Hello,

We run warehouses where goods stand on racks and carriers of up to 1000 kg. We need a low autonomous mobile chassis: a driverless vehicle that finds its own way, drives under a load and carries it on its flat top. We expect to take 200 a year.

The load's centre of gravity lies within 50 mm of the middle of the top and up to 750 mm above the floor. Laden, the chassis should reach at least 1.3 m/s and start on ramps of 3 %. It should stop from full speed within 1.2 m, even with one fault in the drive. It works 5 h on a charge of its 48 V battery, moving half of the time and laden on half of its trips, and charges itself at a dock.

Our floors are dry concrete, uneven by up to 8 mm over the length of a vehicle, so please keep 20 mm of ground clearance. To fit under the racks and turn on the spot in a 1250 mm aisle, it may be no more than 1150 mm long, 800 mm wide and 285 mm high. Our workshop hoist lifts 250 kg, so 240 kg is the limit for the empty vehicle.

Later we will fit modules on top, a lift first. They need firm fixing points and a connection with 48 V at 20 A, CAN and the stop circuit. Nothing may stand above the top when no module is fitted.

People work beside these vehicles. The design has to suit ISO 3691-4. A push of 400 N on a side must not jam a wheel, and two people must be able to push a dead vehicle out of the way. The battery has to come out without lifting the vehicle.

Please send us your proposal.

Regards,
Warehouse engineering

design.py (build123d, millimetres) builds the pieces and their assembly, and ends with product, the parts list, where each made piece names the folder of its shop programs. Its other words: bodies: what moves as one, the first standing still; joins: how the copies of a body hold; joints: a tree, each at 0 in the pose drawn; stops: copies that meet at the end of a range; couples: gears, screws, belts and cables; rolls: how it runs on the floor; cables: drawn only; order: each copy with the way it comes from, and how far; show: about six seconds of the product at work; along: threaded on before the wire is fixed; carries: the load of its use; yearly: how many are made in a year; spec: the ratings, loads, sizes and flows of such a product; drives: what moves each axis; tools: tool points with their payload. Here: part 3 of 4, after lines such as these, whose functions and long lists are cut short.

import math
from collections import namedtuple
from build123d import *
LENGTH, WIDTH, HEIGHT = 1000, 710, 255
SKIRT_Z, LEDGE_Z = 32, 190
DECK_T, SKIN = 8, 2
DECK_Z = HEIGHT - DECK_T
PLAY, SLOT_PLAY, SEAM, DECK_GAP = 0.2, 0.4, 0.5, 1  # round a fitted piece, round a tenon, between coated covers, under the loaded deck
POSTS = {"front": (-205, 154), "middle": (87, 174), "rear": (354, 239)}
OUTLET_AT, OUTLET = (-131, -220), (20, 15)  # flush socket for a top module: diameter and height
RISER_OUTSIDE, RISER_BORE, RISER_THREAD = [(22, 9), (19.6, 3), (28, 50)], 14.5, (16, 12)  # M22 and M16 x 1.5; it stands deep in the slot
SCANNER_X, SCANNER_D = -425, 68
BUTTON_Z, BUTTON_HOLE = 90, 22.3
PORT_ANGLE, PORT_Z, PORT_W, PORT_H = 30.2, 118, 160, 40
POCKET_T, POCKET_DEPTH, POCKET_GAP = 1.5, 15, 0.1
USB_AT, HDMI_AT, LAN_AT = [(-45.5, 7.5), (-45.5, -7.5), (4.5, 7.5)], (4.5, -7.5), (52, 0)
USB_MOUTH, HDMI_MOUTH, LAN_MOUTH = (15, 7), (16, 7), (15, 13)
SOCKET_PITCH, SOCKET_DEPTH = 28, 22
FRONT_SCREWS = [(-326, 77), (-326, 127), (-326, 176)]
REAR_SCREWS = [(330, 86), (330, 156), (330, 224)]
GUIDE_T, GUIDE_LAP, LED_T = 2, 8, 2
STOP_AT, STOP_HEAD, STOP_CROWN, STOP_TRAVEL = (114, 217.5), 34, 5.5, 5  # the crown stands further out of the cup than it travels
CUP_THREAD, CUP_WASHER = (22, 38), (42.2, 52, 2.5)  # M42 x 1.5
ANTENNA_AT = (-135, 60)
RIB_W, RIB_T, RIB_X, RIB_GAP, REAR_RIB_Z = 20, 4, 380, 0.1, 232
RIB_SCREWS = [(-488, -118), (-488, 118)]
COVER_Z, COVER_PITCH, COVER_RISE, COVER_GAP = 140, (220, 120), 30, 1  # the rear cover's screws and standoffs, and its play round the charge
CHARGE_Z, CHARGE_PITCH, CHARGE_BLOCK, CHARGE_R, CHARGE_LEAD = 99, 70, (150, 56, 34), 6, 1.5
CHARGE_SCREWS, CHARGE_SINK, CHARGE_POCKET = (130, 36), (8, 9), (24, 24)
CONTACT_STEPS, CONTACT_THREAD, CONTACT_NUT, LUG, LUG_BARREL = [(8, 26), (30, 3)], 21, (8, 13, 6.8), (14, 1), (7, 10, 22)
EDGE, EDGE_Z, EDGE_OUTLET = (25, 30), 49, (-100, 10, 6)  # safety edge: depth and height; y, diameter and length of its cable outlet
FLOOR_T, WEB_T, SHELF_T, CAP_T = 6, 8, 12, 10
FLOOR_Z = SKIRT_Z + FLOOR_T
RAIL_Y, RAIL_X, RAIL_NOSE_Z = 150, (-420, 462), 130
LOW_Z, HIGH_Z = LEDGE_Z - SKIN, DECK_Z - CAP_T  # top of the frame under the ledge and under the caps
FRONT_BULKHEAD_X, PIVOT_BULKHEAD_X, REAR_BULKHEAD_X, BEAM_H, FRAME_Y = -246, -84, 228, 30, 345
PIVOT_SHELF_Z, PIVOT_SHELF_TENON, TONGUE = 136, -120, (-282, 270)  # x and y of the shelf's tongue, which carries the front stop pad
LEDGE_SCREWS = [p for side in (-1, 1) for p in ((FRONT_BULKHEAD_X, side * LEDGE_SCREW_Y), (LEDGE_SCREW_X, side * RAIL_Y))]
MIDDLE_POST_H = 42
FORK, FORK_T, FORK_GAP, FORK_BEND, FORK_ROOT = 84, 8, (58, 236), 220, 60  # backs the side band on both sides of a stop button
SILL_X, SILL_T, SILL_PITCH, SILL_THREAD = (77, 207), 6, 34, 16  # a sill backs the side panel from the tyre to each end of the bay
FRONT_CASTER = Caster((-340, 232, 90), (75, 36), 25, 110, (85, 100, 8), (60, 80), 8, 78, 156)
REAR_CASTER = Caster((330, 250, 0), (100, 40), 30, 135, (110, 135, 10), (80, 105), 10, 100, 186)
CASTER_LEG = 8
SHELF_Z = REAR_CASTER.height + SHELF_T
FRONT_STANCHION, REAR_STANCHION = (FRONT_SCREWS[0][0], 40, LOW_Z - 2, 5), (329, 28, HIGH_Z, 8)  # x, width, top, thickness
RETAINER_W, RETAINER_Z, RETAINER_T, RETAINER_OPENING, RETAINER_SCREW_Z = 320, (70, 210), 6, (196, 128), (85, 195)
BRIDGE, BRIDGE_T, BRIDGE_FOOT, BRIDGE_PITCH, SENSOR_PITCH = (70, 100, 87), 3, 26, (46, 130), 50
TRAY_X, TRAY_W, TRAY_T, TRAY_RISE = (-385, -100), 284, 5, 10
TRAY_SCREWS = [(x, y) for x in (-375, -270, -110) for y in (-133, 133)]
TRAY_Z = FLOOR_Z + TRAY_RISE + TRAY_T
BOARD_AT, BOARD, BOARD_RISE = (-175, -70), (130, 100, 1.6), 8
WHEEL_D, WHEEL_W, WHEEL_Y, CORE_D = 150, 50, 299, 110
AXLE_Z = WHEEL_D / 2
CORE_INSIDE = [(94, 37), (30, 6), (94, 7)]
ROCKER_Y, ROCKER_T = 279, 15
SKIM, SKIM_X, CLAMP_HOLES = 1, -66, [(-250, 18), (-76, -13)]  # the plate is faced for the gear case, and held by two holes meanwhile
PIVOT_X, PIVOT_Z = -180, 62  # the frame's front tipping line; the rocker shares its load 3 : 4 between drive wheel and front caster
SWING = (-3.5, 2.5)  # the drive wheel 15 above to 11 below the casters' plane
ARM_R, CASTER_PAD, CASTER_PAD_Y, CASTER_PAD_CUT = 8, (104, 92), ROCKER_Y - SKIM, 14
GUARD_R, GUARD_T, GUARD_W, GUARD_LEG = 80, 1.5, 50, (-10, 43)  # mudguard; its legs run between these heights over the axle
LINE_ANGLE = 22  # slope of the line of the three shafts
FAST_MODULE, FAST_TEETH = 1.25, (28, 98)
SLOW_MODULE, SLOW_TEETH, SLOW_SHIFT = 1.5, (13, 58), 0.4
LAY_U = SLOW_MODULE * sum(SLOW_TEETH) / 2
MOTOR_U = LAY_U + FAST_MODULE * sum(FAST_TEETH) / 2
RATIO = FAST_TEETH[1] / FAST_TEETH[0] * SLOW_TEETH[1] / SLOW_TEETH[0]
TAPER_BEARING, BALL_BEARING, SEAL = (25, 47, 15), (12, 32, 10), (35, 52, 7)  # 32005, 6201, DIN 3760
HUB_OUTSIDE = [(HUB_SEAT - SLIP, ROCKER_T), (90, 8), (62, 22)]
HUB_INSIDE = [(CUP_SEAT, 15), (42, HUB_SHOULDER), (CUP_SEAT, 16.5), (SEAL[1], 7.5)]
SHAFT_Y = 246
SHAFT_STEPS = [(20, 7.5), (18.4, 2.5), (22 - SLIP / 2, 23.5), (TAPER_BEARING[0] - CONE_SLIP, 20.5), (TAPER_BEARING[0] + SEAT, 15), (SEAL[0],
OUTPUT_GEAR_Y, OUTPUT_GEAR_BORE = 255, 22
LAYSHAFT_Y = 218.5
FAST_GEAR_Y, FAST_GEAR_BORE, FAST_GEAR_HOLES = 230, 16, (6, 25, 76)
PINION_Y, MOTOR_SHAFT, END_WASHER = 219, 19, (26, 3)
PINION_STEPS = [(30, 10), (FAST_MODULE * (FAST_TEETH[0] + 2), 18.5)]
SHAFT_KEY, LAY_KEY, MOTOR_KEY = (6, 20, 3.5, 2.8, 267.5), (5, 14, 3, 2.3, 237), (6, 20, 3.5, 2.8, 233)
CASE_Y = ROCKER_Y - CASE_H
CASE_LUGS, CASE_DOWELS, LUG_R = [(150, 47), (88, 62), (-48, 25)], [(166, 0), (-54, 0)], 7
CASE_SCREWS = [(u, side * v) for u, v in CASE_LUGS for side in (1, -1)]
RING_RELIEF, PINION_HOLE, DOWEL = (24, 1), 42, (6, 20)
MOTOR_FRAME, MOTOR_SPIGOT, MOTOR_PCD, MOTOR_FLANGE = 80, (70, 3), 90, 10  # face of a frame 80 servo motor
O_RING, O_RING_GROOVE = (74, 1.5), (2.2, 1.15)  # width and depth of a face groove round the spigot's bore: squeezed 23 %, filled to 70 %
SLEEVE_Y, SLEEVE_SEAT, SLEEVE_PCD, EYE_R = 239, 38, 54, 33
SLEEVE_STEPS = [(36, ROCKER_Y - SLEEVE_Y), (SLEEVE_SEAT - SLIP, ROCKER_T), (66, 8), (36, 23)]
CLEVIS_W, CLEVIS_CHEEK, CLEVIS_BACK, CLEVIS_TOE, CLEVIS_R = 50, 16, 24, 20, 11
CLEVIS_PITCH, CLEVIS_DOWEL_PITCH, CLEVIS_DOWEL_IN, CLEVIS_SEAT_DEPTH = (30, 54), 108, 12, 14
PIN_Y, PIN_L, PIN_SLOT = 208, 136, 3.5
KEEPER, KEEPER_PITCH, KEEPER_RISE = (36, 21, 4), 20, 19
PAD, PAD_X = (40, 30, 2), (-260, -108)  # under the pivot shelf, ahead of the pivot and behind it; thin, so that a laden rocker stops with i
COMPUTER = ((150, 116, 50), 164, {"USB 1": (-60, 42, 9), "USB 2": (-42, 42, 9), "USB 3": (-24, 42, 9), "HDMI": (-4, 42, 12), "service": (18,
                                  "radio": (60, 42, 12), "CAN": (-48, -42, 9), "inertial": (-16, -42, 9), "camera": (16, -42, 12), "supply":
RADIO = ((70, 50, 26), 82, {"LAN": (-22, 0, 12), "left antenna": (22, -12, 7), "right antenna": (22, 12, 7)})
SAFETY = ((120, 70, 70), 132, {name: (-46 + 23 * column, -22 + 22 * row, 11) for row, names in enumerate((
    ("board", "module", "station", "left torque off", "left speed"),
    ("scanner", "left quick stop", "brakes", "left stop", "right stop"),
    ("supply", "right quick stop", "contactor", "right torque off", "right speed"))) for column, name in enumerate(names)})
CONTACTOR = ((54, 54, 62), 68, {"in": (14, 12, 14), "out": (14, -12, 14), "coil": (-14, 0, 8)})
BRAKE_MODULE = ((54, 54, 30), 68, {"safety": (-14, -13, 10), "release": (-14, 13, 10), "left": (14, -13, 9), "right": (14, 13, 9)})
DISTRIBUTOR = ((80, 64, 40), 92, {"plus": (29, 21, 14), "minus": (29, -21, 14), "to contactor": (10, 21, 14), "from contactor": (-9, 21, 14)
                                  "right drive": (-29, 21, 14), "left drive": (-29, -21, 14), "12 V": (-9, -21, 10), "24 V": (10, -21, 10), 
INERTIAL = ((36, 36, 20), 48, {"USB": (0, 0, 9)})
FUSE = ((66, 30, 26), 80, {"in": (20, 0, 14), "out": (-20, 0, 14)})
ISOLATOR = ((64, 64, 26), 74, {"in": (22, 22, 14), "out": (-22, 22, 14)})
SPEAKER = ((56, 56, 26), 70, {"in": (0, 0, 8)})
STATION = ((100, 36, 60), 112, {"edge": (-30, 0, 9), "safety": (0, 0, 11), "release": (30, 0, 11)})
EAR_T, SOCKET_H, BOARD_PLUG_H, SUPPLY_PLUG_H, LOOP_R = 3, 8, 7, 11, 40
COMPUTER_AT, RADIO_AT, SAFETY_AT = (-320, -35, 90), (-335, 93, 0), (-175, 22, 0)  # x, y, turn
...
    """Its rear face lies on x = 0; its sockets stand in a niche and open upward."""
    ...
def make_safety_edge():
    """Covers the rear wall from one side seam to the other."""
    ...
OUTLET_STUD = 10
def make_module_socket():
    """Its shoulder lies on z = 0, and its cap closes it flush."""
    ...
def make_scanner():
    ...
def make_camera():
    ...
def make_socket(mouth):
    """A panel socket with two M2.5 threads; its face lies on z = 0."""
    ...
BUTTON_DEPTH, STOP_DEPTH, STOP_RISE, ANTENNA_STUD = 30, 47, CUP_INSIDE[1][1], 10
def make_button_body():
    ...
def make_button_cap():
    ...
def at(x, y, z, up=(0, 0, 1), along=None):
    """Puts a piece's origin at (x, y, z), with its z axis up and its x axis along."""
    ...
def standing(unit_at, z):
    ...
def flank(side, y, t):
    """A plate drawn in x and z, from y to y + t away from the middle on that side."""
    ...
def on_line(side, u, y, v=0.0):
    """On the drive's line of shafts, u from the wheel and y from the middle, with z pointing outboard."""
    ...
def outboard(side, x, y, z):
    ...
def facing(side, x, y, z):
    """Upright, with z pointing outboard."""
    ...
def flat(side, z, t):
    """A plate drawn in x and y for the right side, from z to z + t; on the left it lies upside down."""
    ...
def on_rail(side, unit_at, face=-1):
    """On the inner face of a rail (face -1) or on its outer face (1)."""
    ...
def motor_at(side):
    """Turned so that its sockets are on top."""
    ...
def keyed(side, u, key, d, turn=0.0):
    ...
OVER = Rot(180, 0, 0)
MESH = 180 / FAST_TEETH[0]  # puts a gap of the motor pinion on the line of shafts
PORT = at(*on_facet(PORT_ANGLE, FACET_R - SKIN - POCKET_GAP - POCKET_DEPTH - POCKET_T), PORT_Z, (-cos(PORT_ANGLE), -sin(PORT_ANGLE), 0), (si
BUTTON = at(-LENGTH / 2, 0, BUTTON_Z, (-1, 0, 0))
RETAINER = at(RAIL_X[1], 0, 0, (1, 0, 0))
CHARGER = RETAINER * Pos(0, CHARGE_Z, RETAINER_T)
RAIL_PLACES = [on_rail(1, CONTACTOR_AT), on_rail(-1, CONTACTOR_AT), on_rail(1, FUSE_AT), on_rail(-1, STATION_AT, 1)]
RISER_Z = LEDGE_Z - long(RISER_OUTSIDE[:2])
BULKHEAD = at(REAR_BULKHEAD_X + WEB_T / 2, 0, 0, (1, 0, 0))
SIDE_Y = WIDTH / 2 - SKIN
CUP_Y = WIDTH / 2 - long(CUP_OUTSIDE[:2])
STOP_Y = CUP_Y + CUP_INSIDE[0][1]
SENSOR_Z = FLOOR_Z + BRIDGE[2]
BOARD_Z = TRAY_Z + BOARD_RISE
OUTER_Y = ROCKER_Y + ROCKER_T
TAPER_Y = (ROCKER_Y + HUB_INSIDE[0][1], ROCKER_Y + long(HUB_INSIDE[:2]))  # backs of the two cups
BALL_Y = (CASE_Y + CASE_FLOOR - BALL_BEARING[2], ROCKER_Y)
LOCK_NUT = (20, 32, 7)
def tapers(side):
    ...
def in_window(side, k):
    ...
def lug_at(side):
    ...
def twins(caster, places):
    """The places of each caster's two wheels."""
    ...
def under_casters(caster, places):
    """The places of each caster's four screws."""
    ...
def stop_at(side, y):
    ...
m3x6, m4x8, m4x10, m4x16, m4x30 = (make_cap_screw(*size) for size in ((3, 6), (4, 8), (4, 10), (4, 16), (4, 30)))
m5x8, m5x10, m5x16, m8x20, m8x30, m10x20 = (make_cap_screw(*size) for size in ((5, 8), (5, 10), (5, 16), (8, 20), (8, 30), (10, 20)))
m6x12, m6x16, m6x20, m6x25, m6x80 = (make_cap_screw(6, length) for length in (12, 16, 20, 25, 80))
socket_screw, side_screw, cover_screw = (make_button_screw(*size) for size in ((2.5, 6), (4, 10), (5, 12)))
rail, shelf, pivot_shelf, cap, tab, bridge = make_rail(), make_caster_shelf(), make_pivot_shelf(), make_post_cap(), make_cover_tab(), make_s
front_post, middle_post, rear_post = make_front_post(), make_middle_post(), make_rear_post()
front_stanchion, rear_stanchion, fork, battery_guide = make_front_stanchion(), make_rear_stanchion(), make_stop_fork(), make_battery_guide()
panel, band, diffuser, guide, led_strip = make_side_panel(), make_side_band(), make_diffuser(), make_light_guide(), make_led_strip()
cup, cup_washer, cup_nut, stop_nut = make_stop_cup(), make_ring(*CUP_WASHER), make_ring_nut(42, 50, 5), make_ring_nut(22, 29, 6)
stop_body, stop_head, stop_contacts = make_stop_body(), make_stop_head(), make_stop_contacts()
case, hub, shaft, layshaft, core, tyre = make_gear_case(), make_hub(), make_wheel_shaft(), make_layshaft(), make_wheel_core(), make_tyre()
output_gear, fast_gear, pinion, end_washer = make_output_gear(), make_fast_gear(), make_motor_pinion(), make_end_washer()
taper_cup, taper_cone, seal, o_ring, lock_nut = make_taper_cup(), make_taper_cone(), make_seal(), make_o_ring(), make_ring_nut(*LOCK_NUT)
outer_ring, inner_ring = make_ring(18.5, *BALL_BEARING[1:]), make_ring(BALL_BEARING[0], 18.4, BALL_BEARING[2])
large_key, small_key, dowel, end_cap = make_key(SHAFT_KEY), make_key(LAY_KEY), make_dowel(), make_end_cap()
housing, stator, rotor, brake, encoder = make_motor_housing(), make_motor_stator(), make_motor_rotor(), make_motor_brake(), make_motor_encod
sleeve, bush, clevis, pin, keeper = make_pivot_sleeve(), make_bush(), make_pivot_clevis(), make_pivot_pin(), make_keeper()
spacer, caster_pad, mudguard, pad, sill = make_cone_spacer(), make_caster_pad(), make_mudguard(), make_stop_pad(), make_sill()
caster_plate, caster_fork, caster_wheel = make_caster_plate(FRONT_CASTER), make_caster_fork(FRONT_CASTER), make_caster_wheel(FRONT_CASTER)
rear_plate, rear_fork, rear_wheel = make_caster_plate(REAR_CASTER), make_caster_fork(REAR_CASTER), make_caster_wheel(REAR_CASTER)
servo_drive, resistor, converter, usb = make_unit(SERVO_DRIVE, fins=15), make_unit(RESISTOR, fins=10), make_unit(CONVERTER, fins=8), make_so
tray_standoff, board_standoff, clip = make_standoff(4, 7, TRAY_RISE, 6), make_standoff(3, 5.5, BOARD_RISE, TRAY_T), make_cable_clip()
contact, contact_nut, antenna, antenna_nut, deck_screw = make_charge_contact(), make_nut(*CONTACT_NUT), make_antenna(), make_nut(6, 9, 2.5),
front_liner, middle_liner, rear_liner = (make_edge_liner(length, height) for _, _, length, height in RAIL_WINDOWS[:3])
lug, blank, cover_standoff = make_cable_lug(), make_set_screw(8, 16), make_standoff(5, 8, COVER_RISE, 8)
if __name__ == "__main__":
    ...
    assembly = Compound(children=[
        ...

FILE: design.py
        *[standing(place, FLOOR_Z) * front_stanchion for place in STANCHION_AT],  # Front stanchion
        *[Pos(x, y, FLOOR_Z + FRONT_STANCHION[3]) * m5x10 for x, y in FOOT_SCREWS],  # Stanchion screw
        *[flank(s, FRAME_Y, REAR_STANCHION[3]) * rear_stanchion for s in SIDES],  # Rear stanchion
        *[Pos(POSTS["front"][0], s * POSTS["front"][1], LOW_Z) * front_post for s in SIDES],  # Front post
        *[Pos(POSTS["middle"][0], s * POSTS["middle"][1], HIGH_Z - MIDDLE_POST_H) * middle_post for s in SIDES],  # Middle post
        *[Pos(POSTS["rear"][0], s * POSTS["rear"][1], SHELF_Z) * rear_post for s in SIDES],  # Rear post
        *[Pos(x, s * y, HIGH_Z) * cap for x, y in POSTS.values() for s in SIDES],  # Post cap
        *[flat(s, STOP_AT[1] - FORK_T / 2, FORK_T) * fork for s in SIDES],  # Stop fork
        *[flat(s, FLOOR_Z, WEB_T) * battery_guide for s in SIDES],  # Battery guide
        Pos(0, 0, DECK_Z) * make_deck(),  # Deck-1
        *[Pos(x, y, HEIGHT) * deck_screw for x, y in DECK_SCREWS],  # Deck screw
        *[Pos(x, y, HEIGHT) * blank for x, y in MODULE_THREADS],  # Blanking screw

        Pos(0, 0, SKIRT_Z) * make_nose_wall(),  # Nose wall-1
        Pos(0, 0, LOW_Z) * make_ledge(),  # Ledge-1
        PORT * make_port_pocket(),  # Port pocket-1

        Pos(0, 0, SKIRT_Z) * make_rear_wall(),  # Rear wall-1
        Pos(0, 0, LOW_Z - RIB_T) * make_nose_rib(),  # Nose rib-1
        Pos(0, 0, REAR_RIB_Z) * make_rear_rib(),  # Rear rib-1
        *[standing(place, FLOOR_Z) * tab for place in TABS],  # Cover tab
        *[Pos(x, y, SKIRT_Z) * OVER * cover_screw for x, y in TAB_SCREWS],  # Tab screw
        *[Pos(x, y, LEDGE_Z) * side_screw for x, y in LEDGE_SCREWS + RIB_SCREWS],  # Ledge screw
        Pos(*OUTLET_AT, RISER_Z) * make_outlet_riser(),  # Outlet riser-1
        Pos(*OUTLET_AT, LOW_Z) * OVER * stop_nut,  # Riser nut-1
        Pos(*OUTLET_AT, HEIGHT - OUTLET[1]) * make_module_socket(),  # Module socket-1
        *[RETAINER * Pos(y, z, RETAINER_T) * cover_standoff for y, z in COVER_SCREWS],  # Cover standoff
        *[at(LENGTH / 2, y, z, (1, 0, 0)) * cover_screw for y, z in COVER_SCREWS],  # Cover screw
        Pos(0, 0, EDGE_Z) * make_safety_edge(),  # Safety edge-1
        *[PORT * Pos(*p) * usb for p in USB_AT],  # USB socket
        PORT * Pos(*HDMI_AT) * make_socket(HDMI_MOUTH),  # HDMI socket-1
        PORT * Pos(*LAN_AT) * make_socket(LAN_MOUTH),  # Ethernet socket-1
        *[PORT * Pos(x, y, POCKET_T) * socket_screw for x, y in SOCKET_SCREWS],  # Socket screw
        BUTTON * make_button_body(),  # Power button body-1
        BUTTON * Pos(0, 0, -4) * make_button_cap(),  # Power button cap-1
        BUTTON * Pos(0, 0, -SKIN) * OVER * make_nut(22, 25, 3),  # Power button nut-1
        *[Pos(ANTENNA_AT[0], s * ANTENNA_AT[1], LEDGE_Z) * antenna for s in SIDES],  # Antenna
        *[Pos(ANTENNA_AT[0], s * ANTENNA_AT[1], LOW_Z) * OVER * antenna_nut for s in SIDES],  # Antenna nut
        CHARGER * make_charge_block(),  # Charge block-1
        *[CHARGER * Pos(x, y, CHARGE_BLOCK[2] - CONTACT_STEPS[0][1]) * contact for x, y in circle_of(2, CHARGE_PITCH)],  # Charge contact
        *[CHARGER * Pos(x, y, z) * OVER * contact_nut for z in (CHARGE_POCKET[1], CHARGE_POCKET[1] - CONTACT_NUT[2] - LUG[1]) for x, y in circle_of(2, CHARGE_PITCH)],  # Contact nut
        *[lug_at(s) * lug for s in SIDES],  # Cable lug
        *[CHARGER * Pos(x, y, CHARGE_BLOCK[2] - CHARGE_SINK[1]) * m4x30 for x, y in grid(CHARGE_SCREWS)],  # Charge block screw
        *[flank(s, SIDE_Y, SKIN) * panel for s in SIDES],  # Side panel
        *[flank(s, SIDE_Y, SKIN) * band for s in SIDES],  # Side band
        *[flank(s, SIDE_Y, SKIN) * diffuser for s in SIDES],  # Diffuser
        *[flank(s, SIDE_Y - GUIDE_T, GUIDE_T) * guide for s in SIDES],  # Light guide
        *[flank(s, SIDE_Y - GUIDE_T - LED_T, LED_T) * led_strip for s in SIDES],  # LED strip
        *[outboard(s, x, WIDTH / 2, z) * side_screw for s in SIDES for x, z in FRONT_SCREWS + REAR_SCREWS],  # Side screw
        *[stop_at(s, CUP_Y) * cup for s in SIDES],  # Stop cup
        *[stop_at(s, SIDE_Y) * OVER * cup_washer for s in SIDES],  # Cup washer
        *[stop_at(s, SIDE_Y - CUP_WASHER[2]) * OVER * cup_nut for s in SIDES],  # Cup nut
        *[stop_at(s, STOP_Y) * stop_body for s in SIDES],  # Stop button body
        *[stop_at(s, STOP_Y) * stop_head for s in SIDES],  # Stop button head
        *[stop_at(s, CUP_Y) * OVER * stop_nut for s in SIDES],  # Stop button nut
        *[stop_at(s, STOP_Y) * stop_contacts for s in SIDES],  # Stop button contacts

        outboard(-1, 0, ROCKER_Y, AXLE_Z) * make_left_rocker(),  # Left rocker-1
        outboard(1, 0, ROCKER_Y, AXLE_Z) * make_right_rocker(),  # Right rocker-1
        *[Pos(FRONT_CASTER.at[0], s * CASTER_PAD_Y) * flat(s, FRONT_CASTER.height, SHELF_T) * caster_pad for s in SIDES],  # Caster pad
        *[on_line(s, 0, ROCKER_Y) * hub for s in SIDES],  # Hub
        *[on_line(s, u, ROCKER_Y + long(HUB_OUTSIDE[:2]), v) * m6x20 for s in SIDES for u, v in HUB_SCREWS],  # Hub screw
        *[place * taper_cup for s in SIDES for place in tapers(s)],  # Taper bearing cup
        *[place * taper_cone for s in SIDES for place in tapers(s)],  # Taper bearing cone
        *[on_line(s, 0, TAPER_Y[0]) * spacer for s in SIDES],  # Cone spacer
        *[on_line(s, 0, ROCKER_Y + long(HUB_INSIDE[:3]) + SEAL[2]) * OVER * seal for s in SIDES],  # Shaft seal
        *[on_line(s, 0, SHAFT_Y) * shaft for s in SIDES],  # Wheel shaft
        *[keyed(s, 0, SHAFT_KEY, OUTPUT_GEAR_BORE) * large_key for s in SIDES],  # Shaft key
        *[on_line(s, 0, OUTPUT_GEAR_Y) * output_gear for s in SIDES],  # Output gear
        *[on_line(s, 0, OUTPUT_GEAR_Y) * OVER * lock_nut for s in SIDES],  # Lock nut
        *[on_line(s, 0, WHEEL_Y) * core for s in SIDES],  # Wheel core
        *[outboard(s, 0, WHEEL_Y, AXLE_Z) * tyre for s in SIDES],  # Tyre
        *[on_line(s, u, WHEEL_Y + long(CORE_INSIDE[:2]), v) * m6x16 for s in SIDES for u, v in WHEEL_SCREWS],  # Wheel screw
        *[facing(s, 0, OUTER_Y, AXLE_Z) * mudguard for s in SIDES],  # Mudguard
        *[outboard(s, x, OUTER_Y + GUARD_T, AXLE_Z + z) * m4x10 for s in SIDES for x, z in GUARD_SCREWS],  # Mudguard screw
        *[on_line(s, LAY_U, LAYSHAFT_Y) * layshaft for s in SIDES],  # Layshaft
        *[keyed(s, LAY_U, LAY_KEY, FAST_GEAR_BORE) * small_key for s in SIDES],  # Layshaft key
        *[on_line(s, LAY_U, FAST_GEAR_Y) * fast_gear for s in SIDES],  # Fast gear
        *[on_line(s, LAY_U, y) * outer_ring for s in SIDES for y in BALL_Y],  # Ball bearing outer ring
        *[on_line(s, LAY_U, y) * inner_ring for s in SIDES for y in BALL_Y],  # Ball bearing inner ring
        *[on_line(s, LAY_U, OUTER_Y) * OVER * end_cap for s in SIDES],  # End cap
        *[on_line(s, 0, CASE_Y) * case for s in SIDES],  # Gear case
        *[on_line(s, u, ROCKER_Y - DOWEL[1] / 2, v) * dowel for s in SIDES for u, v in CASE_DOWELS],  # Dowel
        *[on_line(s, u, CASE_Y, v) * OVER * m6x80 for s in SIDES for u, v in CASE_SCREWS],  # Case screw
        *[motor_at(s) * housing for s in SIDES],  # Motor housing
        *[on_line(s, MOTOR_U, CASE_Y + STACK_Z) * stator for s in SIDES],  # Motor stator
        *[on_line(s, MOTOR_U, CASE_Y) * Rot(0, 0, MESH) * rotor for s in SIDES],  # Motor rotor
        *[motor_at(s) * brake for s in SIDES],  # Motor brake
        *[motor_at(s) * encoder for s in SIDES],  # Motor encoder
        *[keyed(s, MOTOR_U, MOTOR_KEY, MOTOR_SHAFT, MESH) * large_key for s in SIDES],  # Motor key
        *[on_line(s, MOTOR_U, PINION_Y) * Rot(0, 0, MESH) * pinion for s in SIDES],  # Motor pinion
        *[on_line(s, MOTOR_U, PINION_Y + long(PINION_STEPS)) * end_washer for s in SIDES],  # End washer
        *[on_line(s, MOTOR_U, PINION_Y + long(PINION_STEPS) + END_WASHER[1]) * m6x16 for s in SIDES],  # Pinion screw
        *[on_line(s, MOTOR_U, CASE_Y + O_RING_GROOVE[1] / 2) * o_ring for s in SIDES],  # Motor O-ring
        *[on_line(s, MOTOR_U + u, CASE_Y - MOTOR_FLANGE, v) * OVER * m6x25 for s in SIDES for u, v in MOTOR_SCREWS],  # Motor screw
        *[outboard(s, PIVOT_X, SLEEVE_Y, PIVOT_Z) * sleeve for s in SIDES],  # Pivot sleeve
        *[outboard(s, PIVOT_X + x, SLEEVE_Y + long(SLEEVE_STEPS[:3]), PIVOT_Z + z) * m6x20 for s in SIDES for x, z in SLEEVE_SCREWS],  # Sleeve screw
        *[outboard(s, PIVOT_X, CLEVIS_Y, PIVOT_Z) * turn * Pos(0, 0, PLAY - CLEVIS_GAP / 2) * bush for s in SIDES for turn in (Location(), OVER)],  # Pivot bush
        *[at(PIVOT_X, s * CLEVIS_Y, PIVOT_Z, (s, 0, 0), (0, s, 0)) * clevis for s in SIDES],  # Pivot clevis
        *[Pos(x, s * y, PIVOT_SHELF_Z - CLEVIS_DOWEL_IN) * dowel for s in SIDES for x, y in CLEVIS_DOWELS],  # Clevis dowel
        *[Pos(x, s * y, PIVOT_SHELF_Z + SHELF_T) * m8x30 for s in SIDES for x, y in CLEVIS_SCREWS],  # Clevis screw
        *[at(PIVOT_X, s * PIN_Y, PIVOT_Z, (0, s, 0), (0, 0, 1)) * pin for s in SIDES],  # Pivot pin
        *[Pos(PIVOT_X, 0, PIVOT_Z) * flank(s, KEEPER_Y, KEEPER[2]) * keeper for s in SIDES],  # Keeper
        *[outboard(s, PIVOT_X + x, KEEPER_Y, PIVOT_Z + z) * OVER * m5x16 for s in SIDES for x, z in KEEPER_SCREWS],  # Keeper screw
        *[Pos(x, s * (ROCKER_Y + (ROCKER_T - SKIM) / 2), PIVOT_SHELF_Z - PAD[2]) * pad for s in SIDES for x in PAD_X],  # Stop pad
        *[standing((0, s * SILL_Y, turn), z) * sill for s in SIDES for turn, z in ((180, PIVOT_Z - CLEVIS_TOE - SILL_T), (0, FLOOR_Z))],  # Sill
        *[Pos(x, y, PIVOT_Z - CLEVIS_TOE - SILL_T) * OVER * m6x20 for x, y in FRONT_SILL_SCREWS],  # Front sill screw
        *[Pos(x, y, FLOOR_Z + SILL_T) * m6x12 for x, y in REAR_SILL_SCREWS],  # Rear sill screw

        *[standing(place, FRONT_CASTER.height) * caster_plate for place in FRONT_CASTERS],  # Caster plate
        *[Pos(x, y, FRONT_CASTER.height) * caster_fork for x, y, _ in FRONT_CASTERS],  # Caster fork
        *[place * caster_wheel for place in twins(FRONT_CASTER, FRONT_CASTERS)],  # Caster wheel
        *[place * m8x20 for place in under_casters(FRONT_CASTER, FRONT_CASTERS)],  # Caster screw
        *[standing(place, REAR_CASTER.height) * rear_plate for place in REAR_CASTERS],  # Rear caster plate
        *[Pos(x, y, REAR_CASTER.height) * rear_fork for x, y, _ in REAR_CASTERS],  # Rear caster fork
        *[place * rear_wheel for place in twins(REAR_CASTER, REAR_CASTERS)],  # Rear caster wheel
        *[place * m10x20 for place in under_casters(REAR_CASTER, REAR_CASTERS)],  # Rear caster screw

        Pos(RAIL_X[1], 0, FLOOR_Z) * make_battery(),  # Battery-1
        RETAINER * make_battery_retainer(),  # Battery retainer-1
        *[RETAINER * Pos(y, z, RETAINER_T) * m4x16 for y, z in RETAINER_SCREWS],  # Retainer screw
        *[RETAINER * Pos(y, z, RETAINER_T) * m6x16 for y, z in BATTERY_SCREWS],  # Battery screw
        BULKHEAD * standing(ISOLATOR_AT, 0) * make_unit(ISOLATOR, knob=True),  # Isolator switch-1
        *[BULKHEAD * Pos(y, z, EAR_T) * m4x10 for y, z in ISOLATOR_SCREWS],  # Isolator screw
        RAIL_PLACES[0] * make_unit(CONTACTOR),  # Contactor-1
        RAIL_PLACES[1] * make_unit(BRAKE_MODULE),  # Brake module-1
        RAIL_PLACES[2] * make_unit(FUSE),  # Main fuse-1
        RAIL_PLACES[3] * make_station(),  # Rescue station-1
        *[place * Pos(x, y, EAR_T) * m4x10 for place, unit in zip(RAIL_PLACES, (CONTACTOR, BRAKE_MODULE, FUSE, STATION)) for x, y in ears(unit)],  # Rail unit screw
        *[standing(place, FLOOR_Z) * servo_drive for place in SERVO_AT],  # Servo drive
        *[standing(place, FLOOR_Z) * resistor for place in RESISTOR_AT],  # Brake resistor
        standing(DISTRIBUTOR_AT, FLOOR_Z) * make_unit(DISTRIBUTOR),  # Distribution block-1
        standing(INERTIAL_AT, FLOOR_Z) * make_unit(INERTIAL),  # Inertial unit-1
        standing(SPEAKER_AT, FLOOR_Z) * make_unit(SPEAKER),  # Speaker-1
        *[Pos(x, y, FLOOR_Z + EAR_T) * m4x8 for x, y in FLOOR_UNIT_SCREWS],  # Floor unit screw
        *[standing(place, FLOOR_Z) * bridge for place in BRIDGE_AT],  # Sensor bridge
        Pos(0, 0, SENSOR_Z) * make_camera(),  # Floor camera-1
        Pos(SCANNER_X, 0, SENSOR_Z) * make_scanner(),  # Laser scanner-1
        *[Pos(x, y, SENSOR_Z - BRIDGE_T) * OVER * m4x10 for place in BRIDGE_AT for x, y in grid((SENSOR_PITCH, SENSOR_PITCH), place)],  # Sensor screw
        *[Pos(x, y, FLOOR_Z + BRIDGE_T) * m5x8 for x, y in BRIDGE_SCREWS],  # Bridge screw
        *[Pos(x, y, FLOOR_Z) * tray_standoff for x, y in TRAY_SCREWS],  # Tray standoff
        Pos(0, 0, TRAY_Z - TRAY_T) * make_electronics_tray(),  # Electronics tray-1
        *[Pos(x, y, TRAY_Z) * m4x10 for x, y in TRAY_SCREWS],  # Tray screw
        standing(COMPUTER_AT, TRAY_Z) * make_unit(COMPUTER, fins=18),  # Computer-1
        standing(RADIO_AT, TRAY_Z) * make_unit(RADIO),  # Radio-1
        standing(SAFETY_AT, TRAY_Z) * make_unit(SAFETY),  # Safety controller-1
        standing(CONVERTER_AT[0], TRAY_Z) * converter,  # Converter 12 V-1
        standing(CONVERTER_AT[1], TRAY_Z) * converter,  # Converter 24 V-1
        *[Pos(x, y, TRAY_Z + EAR_T) * m4x8 for x, y in TRAY_UNIT_SCREWS],  # Tray unit screw
        *[Pos(x, y, TRAY_Z) * board_standoff for x, y in TRAY_TAPS[3]],  # Board standoff
        Pos(*BOARD_AT, BOARD_Z) * make_io_board(),  # IO board-1
        *[Pos(x, y, BOARD_Z + BOARD[2]) * m3x6 for x, y in TRAY_TAPS[3]],  # Board screw
        *[on_rail(s, (x, z, 0)) * clip for s in SIDES for x, z in CLIPS[s]],  # Cable clip
        in_window(-1, 0) * front_liner,  # Front window liner-1
        *[in_window(s, k) * middle_liner for k in (1, 3) for s in SIDES],  # Middle window liner
        *[in_window(s, 2) * rear_liner for s in SIDES],  # Rear window liner
    ])


# ================================================================ product
def made(name, material, finish):
    return {name: {"folder": name.lower().replace(" ", "_"), "material": material, "finish": finish}}


def bought(name, what, finish, material, grams, threads=()):
    return {name: {"bought": what, "finish": finish, "material": material, "grams": grams, **({"threads": list(threads)} if threads else {})}}


def thread(d, z0, z1, pitch=None, male=False, centre=(0, 0)):
    return {"male": male, "d": d, "pitch": pitch or PITCH[d], "from": [*centre, z0], "to": [*centre, z1]}


def copies(name, count, group=0):
    """The names of one group of count copies of a piece."""
    return [f"{name}-{group * count + k + 1}" for k in range(count)]


def put(names, way=None, travel=0):
    return {"put": [names] if isinstance(names, str) else names, **({"from": list(way), "travel": travel} if way else {})}


S235, S355, DC01, GEAR_STEEL = "mild steel S235", "structural steel S355", "steel DC01", "case-hardening steel 16MnCr5"
GREY, WHITE, FRAME, ZINC = "#76797d paint", "white paint", "#33363a paint", "zinc steel"
MOTOR = "brushless servo motor 48 V 750 W 3000 rpm, frame 80, with 24 V spring brake 4 N m and safe 1024-line sin/cos encoder"
CASTER = "twin-wheel swivel castor 75 x 36, polyurethane, plate 100 x 85, holes 80 x 60, 500 kg"
HEAVY_CASTER = "twin-wheel swivel castor 100 x 40, polyurethane, plate 135 x 110, holes 105 x 80, 800 kg"
STOP = "latching emergency stop switch, key release, red 34 mm mushroom, 22 mm barrel, two NC contacts 10 A"
POWER_BUTTON = "vandal-proof power switch, two poles, momentary, 22 mm barrel, red lit cap 24 V, 5 A"
TAPER = "taper roller bearing 32005, 25 x 47 x 15"
ANTENNA = "stub antenna 2.4 and 5 GHz, bulkhead mount with nut"
LINER = "self-adhesive EPDM edge profile for 8 mm plate, cut to length"
SCREWS = {
    "Deck screw": "ISO10642 M5x16", "Blanking screw": "ISO4026 M8x16", "Tab screw": "ISO7380 M5x12", "Ledge screw": "ISO7380 M4x10", "Side screw": "ISO7380 M4x10",
    "Cover screw": "ISO7380 M5x12", "Socket screw": "ISO7380 M2.5x6", "Charge block screw": "ISO4762 M4x30", "Stanchion screw": "ISO4762 M5x10",
    "Hub screw": "ISO4762 M6x20", "Wheel screw": "ISO4762 M6x16", "Pinion screw": "ISO4762 M6x16", "Case screw": "ISO4762 M6x80", "Motor screw": "ISO4762 M6x25",
    "Sleeve screw": "ISO4762 M6x20", "Keeper screw": "ISO4762 M5x16", "Clevis screw": "ISO4762 M8x30", "Caster screw": "ISO4762 M8x20", "Mudguard screw": "ISO4762 M4x10",
    "Rear caster screw": "ISO4762 M10x20", "Front sill screw": "ISO4762 M6x20", "Rear sill screw": "ISO4762 M6x12",
    "Retainer screw": "ISO4762 M4x16", "Battery screw": "ISO4762 M6x16", "Isolator screw": "ISO4762 M4x10", "Rail unit screw": "ISO4762 M4x10", "Floor unit screw": "ISO4762 M4x8",
    "Sensor screw": "ISO4762 M4x10", "Bridge screw": "ISO4762 M5x8", "Tray screw": "ISO4762 M4x10", "Tray unit screw": "ISO4762 M4x8",
    "Board screw": "ISO4762 M3x6", "Contact nut": "ISO4032 M8", "Dowel": "ISO2338 6x20", "Clevis dowel": "ISO2338 6x20",
    "Ball bearing outer ring": "BEARING 6201", "Ball bearing inner ring": "BEARING 6201", "Motor O-ring": "ORING 74x1.5",
}
SOCKET_THREADS = [thread(2.5, 0, -7, centre=p) for p in circle_of(2, SOCKET_PITCH)]
SENSOR_THREADS = [thread(4, 0, 10, centre=p) for p in grid((SENSOR_PITCH, SENSOR_PITCH))]
PIECES = {
    **made("Floor plate", S355, FRAME), **made("Rail", S355, FRAME), **made("Front bulkhead", S355, FRAME), **made("Pivot bulkhead", S355, FRAME), **made("Rear bulkhead", S355, FRAME),
    **made("Pivot shelf", S355, FRAME), **made("Caster shelf", S355, FRAME), **made("Front stanchion", S235, ZINC), **made("Rear stanchion", S235, FRAME),
    **made("Front post", S235, FRAME), **made("Middle post", S235, FRAME), **made("Rear post", S235, FRAME), **made("Post cap", S235, FRAME),
    **made("Stop fork", S355, FRAME), **made("Battery guide", S235, FRAME), **made("Battery retainer", S235, ZINC), **made("Sensor bridge", S235, ZINC),
    **made("Electronics tray", "aluminium 5052-H32", "aluminium"), **made("IO board", "FR4", "green plastic"),
    **made("Deck", S355, GREY), **made("Nose wall", DC01, WHITE), **made("Ledge", DC01, WHITE), **made("Port pocket", DC01, WHITE),
    **made("Rear wall", DC01, WHITE), **made("Nose rib", S235, WHITE), **made("Rear rib", S235, WHITE), **made("Cover tab", S235, WHITE), **made("Side panel", DC01, WHITE), **made("Side band", DC01, GREY),
    **made("Diffuser", "acrylic", "#b4f0fa plastic"), **made("Light guide", "acrylic", "clear"), **made("Stop cup", "aluminium 6061-T6", WHITE),
    **made("Charge block", "acetal (POM)", "black plastic"), **made("Charge contact", "brass C360", "brass"), **made("Outlet riser", "aluminium 6061-T6", WHITE),
    **made("Left rocker", S355, "blackened steel"), **made("Right rocker", S355, "blackened steel"), **made("Gear case", "aluminium 6061-T6", "aluminium"),
    **made("Hub", "steel C45", "blackened steel"), **made("Wheel shaft", "alloy steel 42CrMo4", "steel"), **made("Layshaft", GEAR_STEEL, "steel"),
    **made("Output gear", GEAR_STEEL, "steel"), **made("Fast gear", GEAR_STEEL, "steel"), **made("Motor pinion", GEAR_STEEL, "steel"),
    **made("End washer", S235, "blackened steel"), **made("Wheel core", "steel C45", "blackened steel"),
    **made("Tyre", "rubber", "#dcb432 rubber"),  # cast polyurethane, 93 Shore A
    **made("Pivot sleeve", "steel C45", "blackened steel"), **made("Pivot clevis", "aluminium 6061-T6", "aluminium"), **made("Pivot pin", "alloy steel 42CrMo4", "steel"),
    **made("Keeper", S235, ZINC), **made("Caster pad", S355, "blackened steel"), **made("Cone spacer", "steel C45", "steel"),
    **made("Mudguard", DC01, ZINC), **made("Sill", S235, ZINC),
    **made("Stop pad", "rubber", "black rubber"),  # polyurethane sheet, 90 Shore A
    **{name: {"bought": what} for name, what in SCREWS.items()},
    **bought("Motor housing", MOTOR, "black paint", "aluminium", 650), **bought("Motor stator", MOTOR, "copper", "electrical steel and copper", 1150),
    **bought("Motor rotor", MOTOR, "steel", "steel", 850, [thread(6, MOTOR_NOSE, MOTOR_NOSE - 16)]), **bought("Motor brake", MOTOR, ZINC, "steel", 750), **bought("Motor encoder", MOTOR, "#b02020 plastic", "PA6", 100),
    **bought("Taper bearing cup", TAPER, "ground steel", "bearing steel 100Cr6", 38), **bought("Taper bearing cone", TAPER, "ground steel", "bearing steel 100Cr6", 75),
    **bought("Shaft seal", "rotary shaft seal 35 x 52 x 7, type A, nbr", "black rubber", "rubber", 18),
    **bought("End cap", "gearbox end cap 14 x 3, nbr on steel", "black rubber", "rubber", 1),
    **bought("Lock nut", "self-locking bearing nut M20 x 1, 32 x 7", "blackened steel", "steel", 24, [thread(20, 0, LOCK_NUT[2], 1)]),
    **bought("Shaft key", "parallel key DIN 6885 A 6 x 6 x 20", "steel", "steel C45", 5), **bought("Motor key", "parallel key DIN 6885 A 6 x 6 x 20", "steel", "steel C45", 5),
    **bought("Layshaft key", "parallel key DIN 6885 A 5 x 5 x 14", "steel", "steel C45", 3),
    **bought("Pivot bush", "oiled bronze collar bush ISO 2795, 20 x 26 x 20", "bronze", "sintered bronze", 35),
    **bought("Caster plate", CASTER, ZINC, "steel", 720),
    **bought("Caster fork", CASTER, ZINC, "steel", 900), **bought("Caster wheel", CASTER, "#3c3c3e plastic", "polyurethane on steel", 540),
    **bought("Rear caster plate", HEAVY_CASTER, ZINC, "steel", 1550),
    **bought("Rear caster fork", HEAVY_CASTER, ZINC, "steel", 1200), **bought("Rear caster wheel", HEAVY_CASTER, "#3c3c3e plastic", "polyurethane on steel", 950),
    **bought("Battery", "LiFePO4 battery pack 48 V 30 Ah 1440 Wh, steel case, with protection board, inner fuse, on/off input, fused and switched charge port, thermistor and CAN",
             "#1f3d73 paint", "steel case", 22000, [{"male": False, "d": 6, "pitch": 1, "from": [0, y, z], "to": [-EDGE_THREAD[6], y, z]} for _, y, z in BATTERY_TAPS]),
    **bought("Main fuse", "fuse 80 A 80 V in a covered holder", "black plastic", "PA6", 90),
    **bought("Isolator switch", "battery isolator switch 48 V 200 A, with extension shaft", "red plastic", "PA6", 260),
    **bought("Contactor", "sealed DC contactor 100 A, coil 24 V, with precharge", "black plastic", "PA6", 380),
    **bought("Distribution block", "covered distribution block 48 V 100 A, with fused ways", "grey plastic", "PA6", 300),
    **bought("Servo drive", "servo drive 48 V, 20 A rated, 60 A peak, 24 V logic supply, CANopen, quick-stop input, safe torque off, brake chopper, encoder output", "#2b2d30 paint", "aluminium", 620),
    **bought("Brake resistor", "aluminium-cased brake resistor 2.2 ohm, 1.5 kJ a stop", "aluminium", "aluminium", 160),

    **bought("Converter 12 V", "DC-DC converter 48 V to 12 V 5 A", "aluminium", "aluminium", 220),
    **bought("Converter 24 V", "DC-DC converter 48 V to 24 V 5 A", "aluminium", "aluminium", 220),
    **bought("Computer", "fanless navigation computer 12 V 30 W", "#44484e paint", "aluminium", 1200),
    **bought("Safety controller", "dual-channel safety controller 24 V 6 W, with speed and ramp monitor (SS1-r) for two axes", "yellow plastic", "PC", 480),
    **bought("Brake module", "dual-channel safe brake module 24 V, two outputs of 2 A, with fast turn-off, feedback and release input", "yellow plastic", "PC", 130),
    **bought("Rescue station", "control station with reset button, spring-return key switch 24 V 3 A and 24 V inlet", "grey plastic", "PC", 220),
    **bought("Safety edge", "pressure-sensitive safety edge 25 x 30, skinned foam made to the contour, self-adhesive, 8k2 end resistor", "white rubber", "rubber", 350),
    **bought("Module socket", "hybrid panel socket M16, 2 poles 48 V 20 A and 7 signal poles, with bridging cap", "nickel", "brass", 26, [thread(RISER_THREAD[0], 0, -OUTLET_STUD, 1.5, True)]),
    **bought("Riser nut", "slotted ring nut M22 x 1.5, 29 x 6", "nickel", "brass", 13, [thread(22, 0, 6, 1.5)]),
    **bought("Radio", "industrial WLAN client 12 V 4 W, powered over Ethernet", "#2f62a8 paint", "aluminium", 180),
    **bought("Inertial unit", "inertial sensor 5 V 0.4 W, USB", "orange paint", "aluminium", 50),
    **bought("Speaker", "cased speaker sounder 24 V 3 W", "black plastic", "ABS", 90),
    **bought("Laser scanner", "safety laser scanner 270 degrees, 24 V 4 W, Ethernet", "#232124 plastic", "PC", 480, SENSOR_THREADS),
    **bought("Floor camera", "QR code camera with ring light, 12 V 5 W, Ethernet", "#2f62a8 paint", "aluminium", 240, SENSOR_THREADS),
    **bought("USB socket", "USB-A panel socket with lead", "black plastic", "PVC", 12, SOCKET_THREADS),
    **bought("HDMI socket", "HDMI panel socket with lead", "#b8b8b8 plastic", "PVC", 14, SOCKET_THREADS),
    **bought("Ethernet socket", "RJ45 panel socket with lead", "#4a4a4a plastic", "PVC", 16, SOCKET_THREADS),
    **bought("Power button body", POWER_BUTTON, "stainless steel", "stainless steel 304", 29, [thread(22, 0, -16, 1, True)]),
    **bought("Power button cap", POWER_BUTTON, "#c0504c plastic", "PC", 5), **bought("Power button nut", POWER_BUTTON, "nickel", "brass", 5, [thread(22, 0, 3, 1)]),
    **bought("Stop button body", STOP, "grey plastic", "PA6", 14, [thread(22, 0, -13, 1.5, True)]), **bought("Stop button head", STOP, "#e00820 plastic", "PA6", 9),
    **bought("Stop button nut", STOP, "grey plastic", "PA6", 4, [thread(22, 0, 6, 1.5)]), **bought("Stop button contacts", STOP, "grey plastic", "PA6", 28),
    **bought("Cup washer", "support washer DIN 988, 42 x 52 x 2.5", ZINC, "steel", 14),
    **bought("Cup nut", "slotted ring nut M42 x 1.5, 50 x 5", "nickel", "brass", 22, [thread(42, 0, 5, 1.5)]),
    **bought("Antenna", ANTENNA, "black plastic", "TPE", 12, [thread(6, 0, -ANTENNA_STUD, 0.75, True)]), **bought("Antenna nut", ANTENNA, "brass", "brass", 1, [thread(6, 0, 2.5, 0.75)]),
    **bought("LED strip", "side-bend LED strip 24 V 5 W, self-adhesive", "#d8f8ff plastic", "silicone", 20),
    **bought("Front window liner", LINER, "black rubber", "rubber", 2), **bought("Middle window liner", LINER, "black rubber", "rubber", 2),
    **bought("Rear window liner", LINER, "black rubber", "rubber", 5),
    **bought("Cable lug", "crimped ring terminal M8 for 6 mm2", "tin", "copper", 4),
    **bought("Cable clip", "self-adhesive cable clip for bundles to 17 mm", "black plastic", "PA6", 2),
    **bought("Cover standoff", "hexagon standoff M5 x 30, male-female", "nickel", "brass", 11, [thread(5, 0, -8, male=True), thread(5, COVER_RISE, 2)]),
    **bought("Tray standoff", "hexagon standoff M4 x 10, male-female", "nickel", "brass", 4, [thread(4, 0, -6, male=True), thread(4, TRAY_RISE, 2)]),
    **bought("Board standoff", "hexagon standoff M3 x 8, male-female", "nickel", "brass", 2, [thread(3, 0, -TRAY_T, male=True), thread(3, BOARD_RISE, 2)]),
}
for name in ("Deck screw", "Blanking screw", "Side screw", "Ledge screw", "Cover screw", "Tab screw"):
    PIECES[name]["finish"] = "stainless steel"
PIECES["Charge contact"]["threads"] = [thread(8, 0, CONTACT_THREAD, male=True)]
PIECES["Outlet riser"]["threads"] = [thread(22, 0, RISER_OUTSIDE[0][1], 1.5, True), thread(RISER_THREAD[0], long(RISER_OUTSIDE), long(RISER_OUTSIDE) - RISER_THREAD[1], 1.5)]
PIECES["Wheel shaft"]["threads"] = [thread(LOCK_NUT[0], 0, SHAFT_STEPS[0][1], 1, True)]
PIECES["Stop cup"]["threads"] = [thread(42, *CUP_THREAD, 1.5, True)]

ABOVE, BELOW, AHEAD, BEHIND = (0, 0, 1), (0, 0, -1), (-1, 0, 0), (1, 0, 0)
BODIES, JOINTS, JOINS, STOPS, COUPLES, DRIVES, ROLLING = {"frame": []}, [], [], [], [], [], []
DRIVE_ORDER, SIDE_ORDER = [], []


def hinge(name, on, at, axis, **more):
    JOINTS.append({"name": name, "type": "hinge", "on": on, "moves": name, "at": list(at), "axis": list(axis), **more})


for k, (side, hand) in enumerate(zip(SIDES, ("left", "right"))):
    one = lambda name: f"{name}-{k + 1}"
    each = lambda name, count: copies(name, count, k)
    rocker, out, back = f"{hand.capitalize()} rocker-1", (0, side, 0), (0, -side, 0)
    cups, cones, outers, inners, bushes = (each(name, 2) for name in ("Taper bearing cup", "Taper bearing cone", "Ball bearing outer ring", "Ball bearing inner ring", "Pivot bush"))
    motor = [one(f"Motor {part}") for part in ("housing", "stator", "brake", "encoder")]
    (front_pad, rear_pad), (front_sill, rear_sill) = each("Stop pad", 2), each("Sill", 2)
    BODIES[f"{hand} rocker"] = [rocker, *map(one, ("Caster pad", "Caster plate", "Hub", "Shaft seal", "End cap", "Gear case", "Motor O-ring", "Pivot sleeve", "Mudguard")), *cups, *outers, *bushes, *motor,
                                *each("Hub screw", 6), *each("Case screw", 6), *each("Motor screw", 4), *each("Sleeve screw", 4), *each("Caster screw", 4), *each("Mudguard screw", 2), *each("Dowel", 2)]
    BODIES[f"{hand} wheel"] = [*map(one, ("Wheel shaft", "Cone spacer", "Shaft key", "Output gear", "Lock nut", "Wheel core", "Tyre")), *cones, *each("Wheel screw", 6)]
    BODIES[f"{hand} layshaft"] = [*map(one, ("Layshaft", "Layshaft key", "Fast gear")), *inners]
    BODIES[f"{hand} rotor"] = [*map(one, ("Motor rotor", "Motor key", "Motor pinion", "End washer", "Pinion screw"))]
    BODIES[f"{hand} stop button"] = [one("Stop button head")]
    hinge(f"{hand} rocker", "frame", (PIVOT_X, side * CLEVIS_Y, PIVOT_Z), (0, 1, 0), range=list(SWING))
    hinge(f"{hand} wheel", f"{hand} rocker", (0, side * TAPER_Y[1], AXLE_Z), (0, -1, 0))
    hinge(f"{hand} layshaft", f"{hand} rocker", (LAY_AT[0], side * FAST_GEAR_Y, AXLE_Z + LAY_AT[1]), (0, -1, 0))
    hinge(f"{hand} rotor", f"{hand} rocker", (MOTOR_AT[0], side * CASE_Y, AXLE_Z + MOTOR_AT[1]), (0, -1, 0))
    JOINTS.append({"name": f"{hand} stop button", "type": "slide", "on": "frame", "moves": f"{hand} stop button", "at": [STOP_AT[0], side * STOP_Y, STOP_AT[1]], "axis": list(back), "range": [0, STOP_TRAVEL]})
    COUPLES += [{"follows": f"{hand} layshaft", "drive": f"{hand} wheel", "ratio": -SLOW_TEETH[1] / SLOW_TEETH[0], "between": [one("Layshaft"), one("Output gear")]},
                {"follows": f"{hand} rotor", "drive": f"{hand} layshaft", "ratio": -FAST_TEETH[1] / FAST_TEETH[0], "between": [one("Motor pinion"), one("Fast gear")]}]
    STOPS += [{"joint": f"{hand} rocker", "at": SWING[0], "between": [rocker, rear_pad]}, {"joint": f"{hand} rocker", "at": SWING[1], "between": [rocker, front_pad]}]
    # 2.39 N m rated and 7.2 N m peak at 3000 rpm, through 15.6 : 1 at 97 %: 1.5 m/s, and 960 N from both wheels.
    # The frame (170 kg at x 67) would tip about the pivots, not about the front casters: with 1000 kg centred, 2180 N m hold it down.
    # The rated load's centre of gravity lies within 70 of the deck's middle up to 850 above the floor, or centred up to 1200: the rear casters then stay down
    # in a stop at 1.5 m/s2, even down 3 %. On the level it takes a load 99 ahead at 850, or a centred one at 1500, to lift them.
    # Laden, each drive wheel carries 1770 N, and keeps it 15 above to 11 below the casters' plane. 0.2 m/s2 up 3 % takes 770 N, a friction of 0.23.
    # A stop from 1.5 m/s in 0.75 m takes 61 N m a wheel and a friction of 0.4 to 0.5, laden or empty; dry concrete gives 0.6, on which the brakes alone
    # (833 N a wheel) stop as short and don't lock a laden wheel.
    # Laden, a front caster carries 220 kg, and 360 in the worst stop. A rear one carries 205, or 460 if it alone stands on a high spot, swung round;
    # 700 if the load also lies 70 aft at 850 and the robot starts at 0.5 m/s2.
    DRIVES.append({"joint": f"{hand} wheel", "by": [one("Motor housing"), one("Motor rotor")], "rated": 36, "peak": 108, "speed": round(3000 * 6 / RATIO), "brake": True})
    ROLLING.append([f"{hand} wheel", one("Tyre")])
    JOINS += [[a, b, "press"] for a, b in [
        *[(cup, one("Hub")) for cup in cups], (cones[1], one("Wheel shaft")), (one("Shaft seal"), one("Hub")), *[(ring, one("Layshaft")) for ring in inners],
        *[(dowel, rocker) for dowel in each("Dowel", 2)], *[(dowel, one("Pivot clevis")) for dowel in each("Clevis dowel", 2)],
        (one("Fast gear"), one("Layshaft")), (one("End cap"), rocker), *[(bush, one("Pivot sleeve")) for bush in bushes]]]
    JOINS += [[one("Caster pad"), rocker, "weld"], [one("Tyre"), one("Wheel core"), "overmould"], *[[pad, one("Pivot shelf"), "glue"] for pad in (front_pad, rear_pad)]]
    JOINS += [[one(name), one("Light guide"), "glue"] for name in ("Side panel", "Side band", "Diffuser", "LED strip")]  # foam tape, whose thickness is left out
    DRIVE_ORDER += [
        {"group": f"{hand} motor", "steps": [put([*motor, one("Motor rotor")]), put(one("Motor key"), (cos(LINE_ANGLE - side * MESH), 0, sin(LINE_ANGLE - side * MESH)), 15),
                                             put(one("Motor pinion"), out, 35), put(one("End washer"), out, 10), put(one("Pinion screw"), out, 20)]},
        {"group": f"{hand} layshaft", "steps": [put(one("Layshaft")), put([outers[1], inners[1]], out, 15)]},
        {"group": f"{hand} wheel", "steps": [put(one("Wheel core")), put(one("Tyre"), out, 55)]},  # the tyre is cast on the core, not pushed on
        # The case is packed with grease; liquid gasket seals its joint, the hub's flange and the hub's screws, and is not drawn
        # No bearing is pressed through its balls: a sleeve backs the outer cone, and an anvil through the rocker backs the layshaft while its gear and inner bearing go on
        {"group": f"{hand} drive", "steps": [
            put(rocker), put(one("Caster pad"), back, 20), put(each("Dowel", 2), back, 15), put(one("Hub"), out, 25), put(each("Hub screw", 6), out, 45),
            put([cups[1], cones[1]], out, 30), put(one("Shaft seal"), out, 15), put(one("Wheel shaft"), out, 85), put(one("Cone spacer"), back, 60), put([cups[0], cones[0]], back, 55),
            put(one("Shaft key"), (cos(LINE_ANGLE), 0, sin(LINE_ANGLE)), 15), put(f"@{hand} layshaft", back, 50), put(one("Output gear"), back, 65), put(one("Lock nut"), back, 40),
            put(one("Layshaft key"), (cos(LINE_ANGLE), 0, sin(LINE_ANGLE)), 15), put(one("Fast gear"), back, 35), put([outers[0], inners[0]], back, 15), put(one("End cap"), out, 15),
            put(one("Gear case"), back, 70), put(each("Case screw", 6), back, 85), put(one("Motor O-ring"), back, 10), put(f"@{hand} motor", back, 55), put(each("Motor screw", 4), back, 160),
            put(one("Pivot sleeve"), out, 90), put(each("Sleeve screw", 4), out, 50), put(bushes[0], back, 25), put(bushes[1], out, 25),
            put(f"@{hand} wheel", out, 50), put(each("Wheel screw", 6), out, 25), put(one("Mudguard"), out, 60), put(each("Mudguard screw", 2), out, 70),
            put(one("Pivot clevis"), ABOVE, 70), put(each("Clevis dowel", 2), ABOVE, 15), put(one("Pivot pin"), out, 145),
            {"put": [one("Keeper")], "path": [[0, 0, 5], [0, -side * 30, 0]]}, put(each("Keeper screw", 2), back, 25), put(front_sill, BELOW, 20), put(each("Front sill screw", 2), BELOW, 30)]},
        put([front_pad, rear_pad], out, 95), {"put": [f"@{hand} drive"], "path": [[0, 0, CLEVIS_DOWEL_IN - DOWEL[1] - 1], [0, side * 320, 0]]}, put(each("Clevis screw", 4), ABOVE, 100),
        put(rear_sill, out, 45), put(each("Rear sill screw", 2), ABOVE, 215),
        put(one("Front stanchion"), ABOVE, 160), put(each("Stanchion screw", 2), ABOVE, 160)]
    SIDE_ORDER += [
        {"group": f"{hand} side", "steps": [
            put(one("Light guide")), put(one("Side panel"), out, 10), put(one("Side band"), out, 10), put(one("Diffuser"), out, 10), put(one("LED strip"), back, 10),
            put(one("Stop cup"), out, 45), put(one("Cup washer"), back, 45), put(one("Cup nut"), back, 45), put([one("Stop button body"), one("Stop button head")], out, 70), put(one("Stop button nut"), back, 30),
            put(one("Stop button contacts"), back, 15)]},
        put(f"@{hand} side", out, 100), put(each("Side screw", 6), out, 15)]

BODIES["power button"] = ["Power button cap-1"]
JOINTS.append({"name": "power button", "type": "slide", "on": "frame", "moves": "power button", "at": [-LENGTH / 2, 0, BUTTON_Z], "axis": list(BEHIND), "range": [0, 2]})

CASTER_ORDER, SWUNG = [], {}
for end, piece, caster, places in (("front", "Caster", FRONT_CASTER, FRONT_CASTERS), ("rear", "Rear caster", REAR_CASTER, REAR_CASTERS)):
    for k, (hand, (x, y, _)) in enumerate(zip(("left", "right"), places)):
        name, fork, wheels = f"{end} {hand} caster", f"{piece} fork-{k + 1}", copies(f"{piece} wheel", 2, k)
        BODIES[name], SWUNG[name] = [fork], math.copysign(180, y)
        hinge(name, f"{hand} rocker" if end == "front" else "frame", (x, y, caster.height), (0, 0, 1))
        for side, wheel in zip(SIDES, wheels):
            twin = f"{name} {'outer' if side * y > 0 else 'inner'} wheel"
            BODIES[twin] = [wheel]
            hinge(twin, name, (x + caster.trail, y + side * (CASTER_LEG + caster.wheel[1]) / 2, caster.wheel[0] / 2), (0, -1, 0))
            ROLLING.append([twin, wheel])
        CASTER_ORDER.append(put([f"{piece} plate-{k + 1}", fork, *wheels], BELOW, caster.height))
# the front casters are swung half round for the screws that lie over their wheels
COVERED = [name for name, place in zip(copies("Caster screw", 8), under_casters(FRONT_CASTER, FRONT_CASTERS)) if place.position.X > FRONT_CASTER.at[0]]
CASTER_ORDER += [put(copies("Rear caster screw", 8), BELOW, REAR_CASTER.height), put([name for name in copies("Caster screw", 8) if name not in COVERED], BELOW, FRONT_CASTER.height),
                 {**put(COVERED, BELOW, FRONT_CASTER.height), "aside": {name: [-2 * FRONT_CASTER.trail, 0, 0] for name in copies("Caster fork", 2) + copies("Caster wheel", 4)}}]

# MIG fillet welds in the frame, dressed flush under the pivot shelves where the rockers pass; inside the covers they are TIG stitches, 15 long every 100, not whole seams
WELDS = [("Floor plate-1", other) for other in ("Front bulkhead-1", "Pivot bulkhead-1", "Rear bulkhead-1")]
for n in (1, 2):
    WELDS += [(f"Rail-{n}", other) for other in ("Floor plate-1", "Front bulkhead-1", "Pivot bulkhead-1", "Rear bulkhead-1", f"Pivot shelf-{n}", f"Caster shelf-{n}", f"Front post-{n}", f"Middle post-{n}", f"Battery guide-{n}")]
    WELDS += [(f"Pivot shelf-{n}", "Front bulkhead-1"), (f"Pivot shelf-{n}", "Pivot bulkhead-1"), (f"Caster shelf-{n}", "Rear bulkhead-1"), (f"Caster shelf-{n}", f"Rear post-{n}")]
    WELDS += [(f"Front post-{n}", "Front bulkhead-1"), (f"Stop fork-{n}", f"Middle post-{n}"), (f"Rear stanchion-{n}", "Floor plate-1"), (f"Rear stanchion-{n}", f"Caster shelf-{n}")]
    WELDS += [(f"{place} post-{n}", f"Post cap-{2 * j + n}") for j, place in enumerate(("Front", "Middle", "Rear"))]
WELDS += [("Nose wall-1", other) for other in ("Nose rib-1", "Port pocket-1", *copies("Cover tab", 4))] + [("Rear wall-1", "Rear rib-1")]
JOINS += [[a, b, "weld"] for a, b in WELDS]
ALL_CLIPS = copies("Cable clip", sum(map(len, CLIPS.values())))
RAIL_CLIPS = {1: ALL_CLIPS[:len(CLIPS[-1])], 2: ALL_CLIPS[len(CLIPS[-1]):]}
LINERS = {1: ["Front window liner-1", "Middle window liner-1", "Middle window liner-3", "Rear window liner-1"], 2: ["Middle window liner-2", "Middle window liner-4", "Rear window liner-2"]}
JOINS += [[name, f"Rail-{n}", "glue"] for n in (1, 2) for name in RAIL_CLIPS[n] + LINERS[n]] + [["Safety edge-1", "Rear wall-1", "glue"]]

PORT_OUT, PORT_IN = (-cos(PORT_ANGLE), -sin(PORT_ANGLE), 0), (cos(PORT_ANGLE), sin(PORT_ANGLE), 0)
LEFT, RIGHT = (0, -1, 0), (0, 1, 0)
# Every screw goes in with medium thread locker. All that goes in from below comes last, so that the robot is hoisted once, by its deck's threads.
# For service the nose, the rear cover and each side come off by themselves, the casters from below, and the ledge once the deck is off.
ORDER = [
    put("Floor plate-1"), put(copies("Rail", 2), ABOVE, 30), put(copies("Battery guide", 2), ABOVE, 210), put(["Front bulkhead-1", "Pivot bulkhead-1", "Rear bulkhead-1"], ABOVE, 210),
    put(["Pivot shelf-1", "Caster shelf-1"], LEFT, 210), put(["Pivot shelf-2", "Caster shelf-2"], RIGHT, 210), put(copies("Rear stanchion", 2), ABOVE, 210),
    put(copies("Front post", 2) + copies("Middle post", 2) + copies("Rear post", 2), ABOVE, 120), put(copies("Stop fork", 2), ABOVE, 40), put(copies("Post cap", 6), ABOVE, 15),
    put(LINERS[1], LEFT, 15), put(LINERS[2], RIGHT, 15), put(RAIL_CLIPS[1], RIGHT, 25), put(RAIL_CLIPS[2], LEFT, 25),
    {"put": ["Servo drive-1"], "path": [[0, 30, 0], [0, 0, 210]]}, {"put": ["Servo drive-2"], "path": [[0, -30, 0], [0, 0, 210]]},
    put(["Distribution block-1", *copies("Brake resistor", 2)], ABOVE, 210), put(copies("Floor unit screw", 10), ABOVE, 215),
    put(["Contactor-1", "Main fuse-1"], LEFT, 30), put(copies("Rail unit screw", 2) + copies("Rail unit screw", 2, 2), LEFT, 80),
    put("Brake module-1", RIGHT, 30), put(copies("Rail unit screw", 2, 1), RIGHT, 50), put("Rescue station-1", LEFT, 30), put(copies("Rail unit screw", 2, 3), LEFT, 80),
    put("Isolator switch-1", ABOVE, 120), put(copies("Isolator screw", 2), BEHIND, 60),
    *DRIVE_ORDER,
    {"group": "camera", "steps": [put("Sensor bridge-1"), put("Floor camera-1", ABOVE, 20), put(copies("Sensor screw", 4), BELOW, 95)]},
    put("@camera", ABOVE, 210), put(copies("Bridge screw", 4), ABOVE, 215), put(copies("Tray standoff", 6), ABOVE, 215),
    {"group": "electronics", "steps": [
        put("Electronics tray-1"), put(["Computer-1", "Radio-1", "Safety controller-1", "Converter 12 V-1", "Converter 24 V-1"], ABOVE, 20), put(copies("Tray unit screw", 10), ABOVE, 85),
        put(copies("Board standoff", 6), ABOVE, 85), put("IO board-1", ABOVE, 85), put(copies("Board screw", 6), ABOVE, 85)]},
    put("@electronics", AHEAD, 410), put(copies("Tray screw", 6), ABOVE, 205),
    put(["Inertial unit-1", "Speaker-1"], ABOVE, 210), put(copies("Floor unit screw", 14)[10:], ABOVE, 215),
    {"group": "scanner", "steps": [put("Sensor bridge-2"), put("Laser scanner-1", ABOVE, 20), put(copies("Sensor screw", 4, 1), BELOW, 95)]},
    put("@scanner", ABOVE, 210), put(copies("Bridge screw", 4, 1), ABOVE, 215),
    {"group": "charge block", "steps": [
        put("Charge block-1"), put(copies("Charge contact", 2), BEHIND, 35), put(copies("Contact nut", 2), AHEAD, 30), put(copies("Cable lug", 2), AHEAD, 30), put(copies("Contact nut", 2, 1), AHEAD, 30)]},
    {"group": "retainer", "steps": [put("Battery retainer-1"), put("@charge block", BEHIND, 20), put(copies("Charge block screw", 4), BEHIND, 45), put(copies("Cover standoff", 4), BEHIND, 15)]},
    put("Battery-1", BEHIND, 320), put("@retainer", BEHIND, 45), put(copies("Retainer screw", 4) + copies("Battery screw", 2), BEHIND, 60),
    {"group": "nose", "steps": [
        put("Nose wall-1"), put("Port pocket-1", PORT_IN, 30), put(copies("Cover tab", 4), BELOW, 15), put("Nose rib-1", ABOVE, 10),
        put([*copies("USB socket", 3), "HDMI socket-1", "Ethernet socket-1"], PORT_IN, 30), put(copies("Socket screw", 10), PORT_OUT, 25),
        put(["Power button body-1", "Power button cap-1"], AHEAD, 35), put("Power button nut-1", BEHIND, 35)]},
    {"group": "ledge", "steps": [
        put("Ledge-1"), put([*copies("Antenna", 2), "Outlet riser-1"], ABOVE, 15), put([*copies("Antenna nut", 2), "Riser nut-1"], BELOW, 15), put("Module socket-1", ABOVE, 15)]},
    put("@ledge", ABOVE, 75), put(copies("Ledge screw", 4), ABOVE, 70), put("@nose", AHEAD, 175), put(copies("Ledge screw", 2, 2), ABOVE, 70),
    *SIDE_ORDER,
    {"group": "rear cover", "steps": [put("Rear wall-1"), put("Rear rib-1", ABOVE, 30), put("Safety edge-1", BEHIND, 15)]},
    put("@rear cover", BEHIND, 135), put(copies("Cover screw", 4), BEHIND, 15),
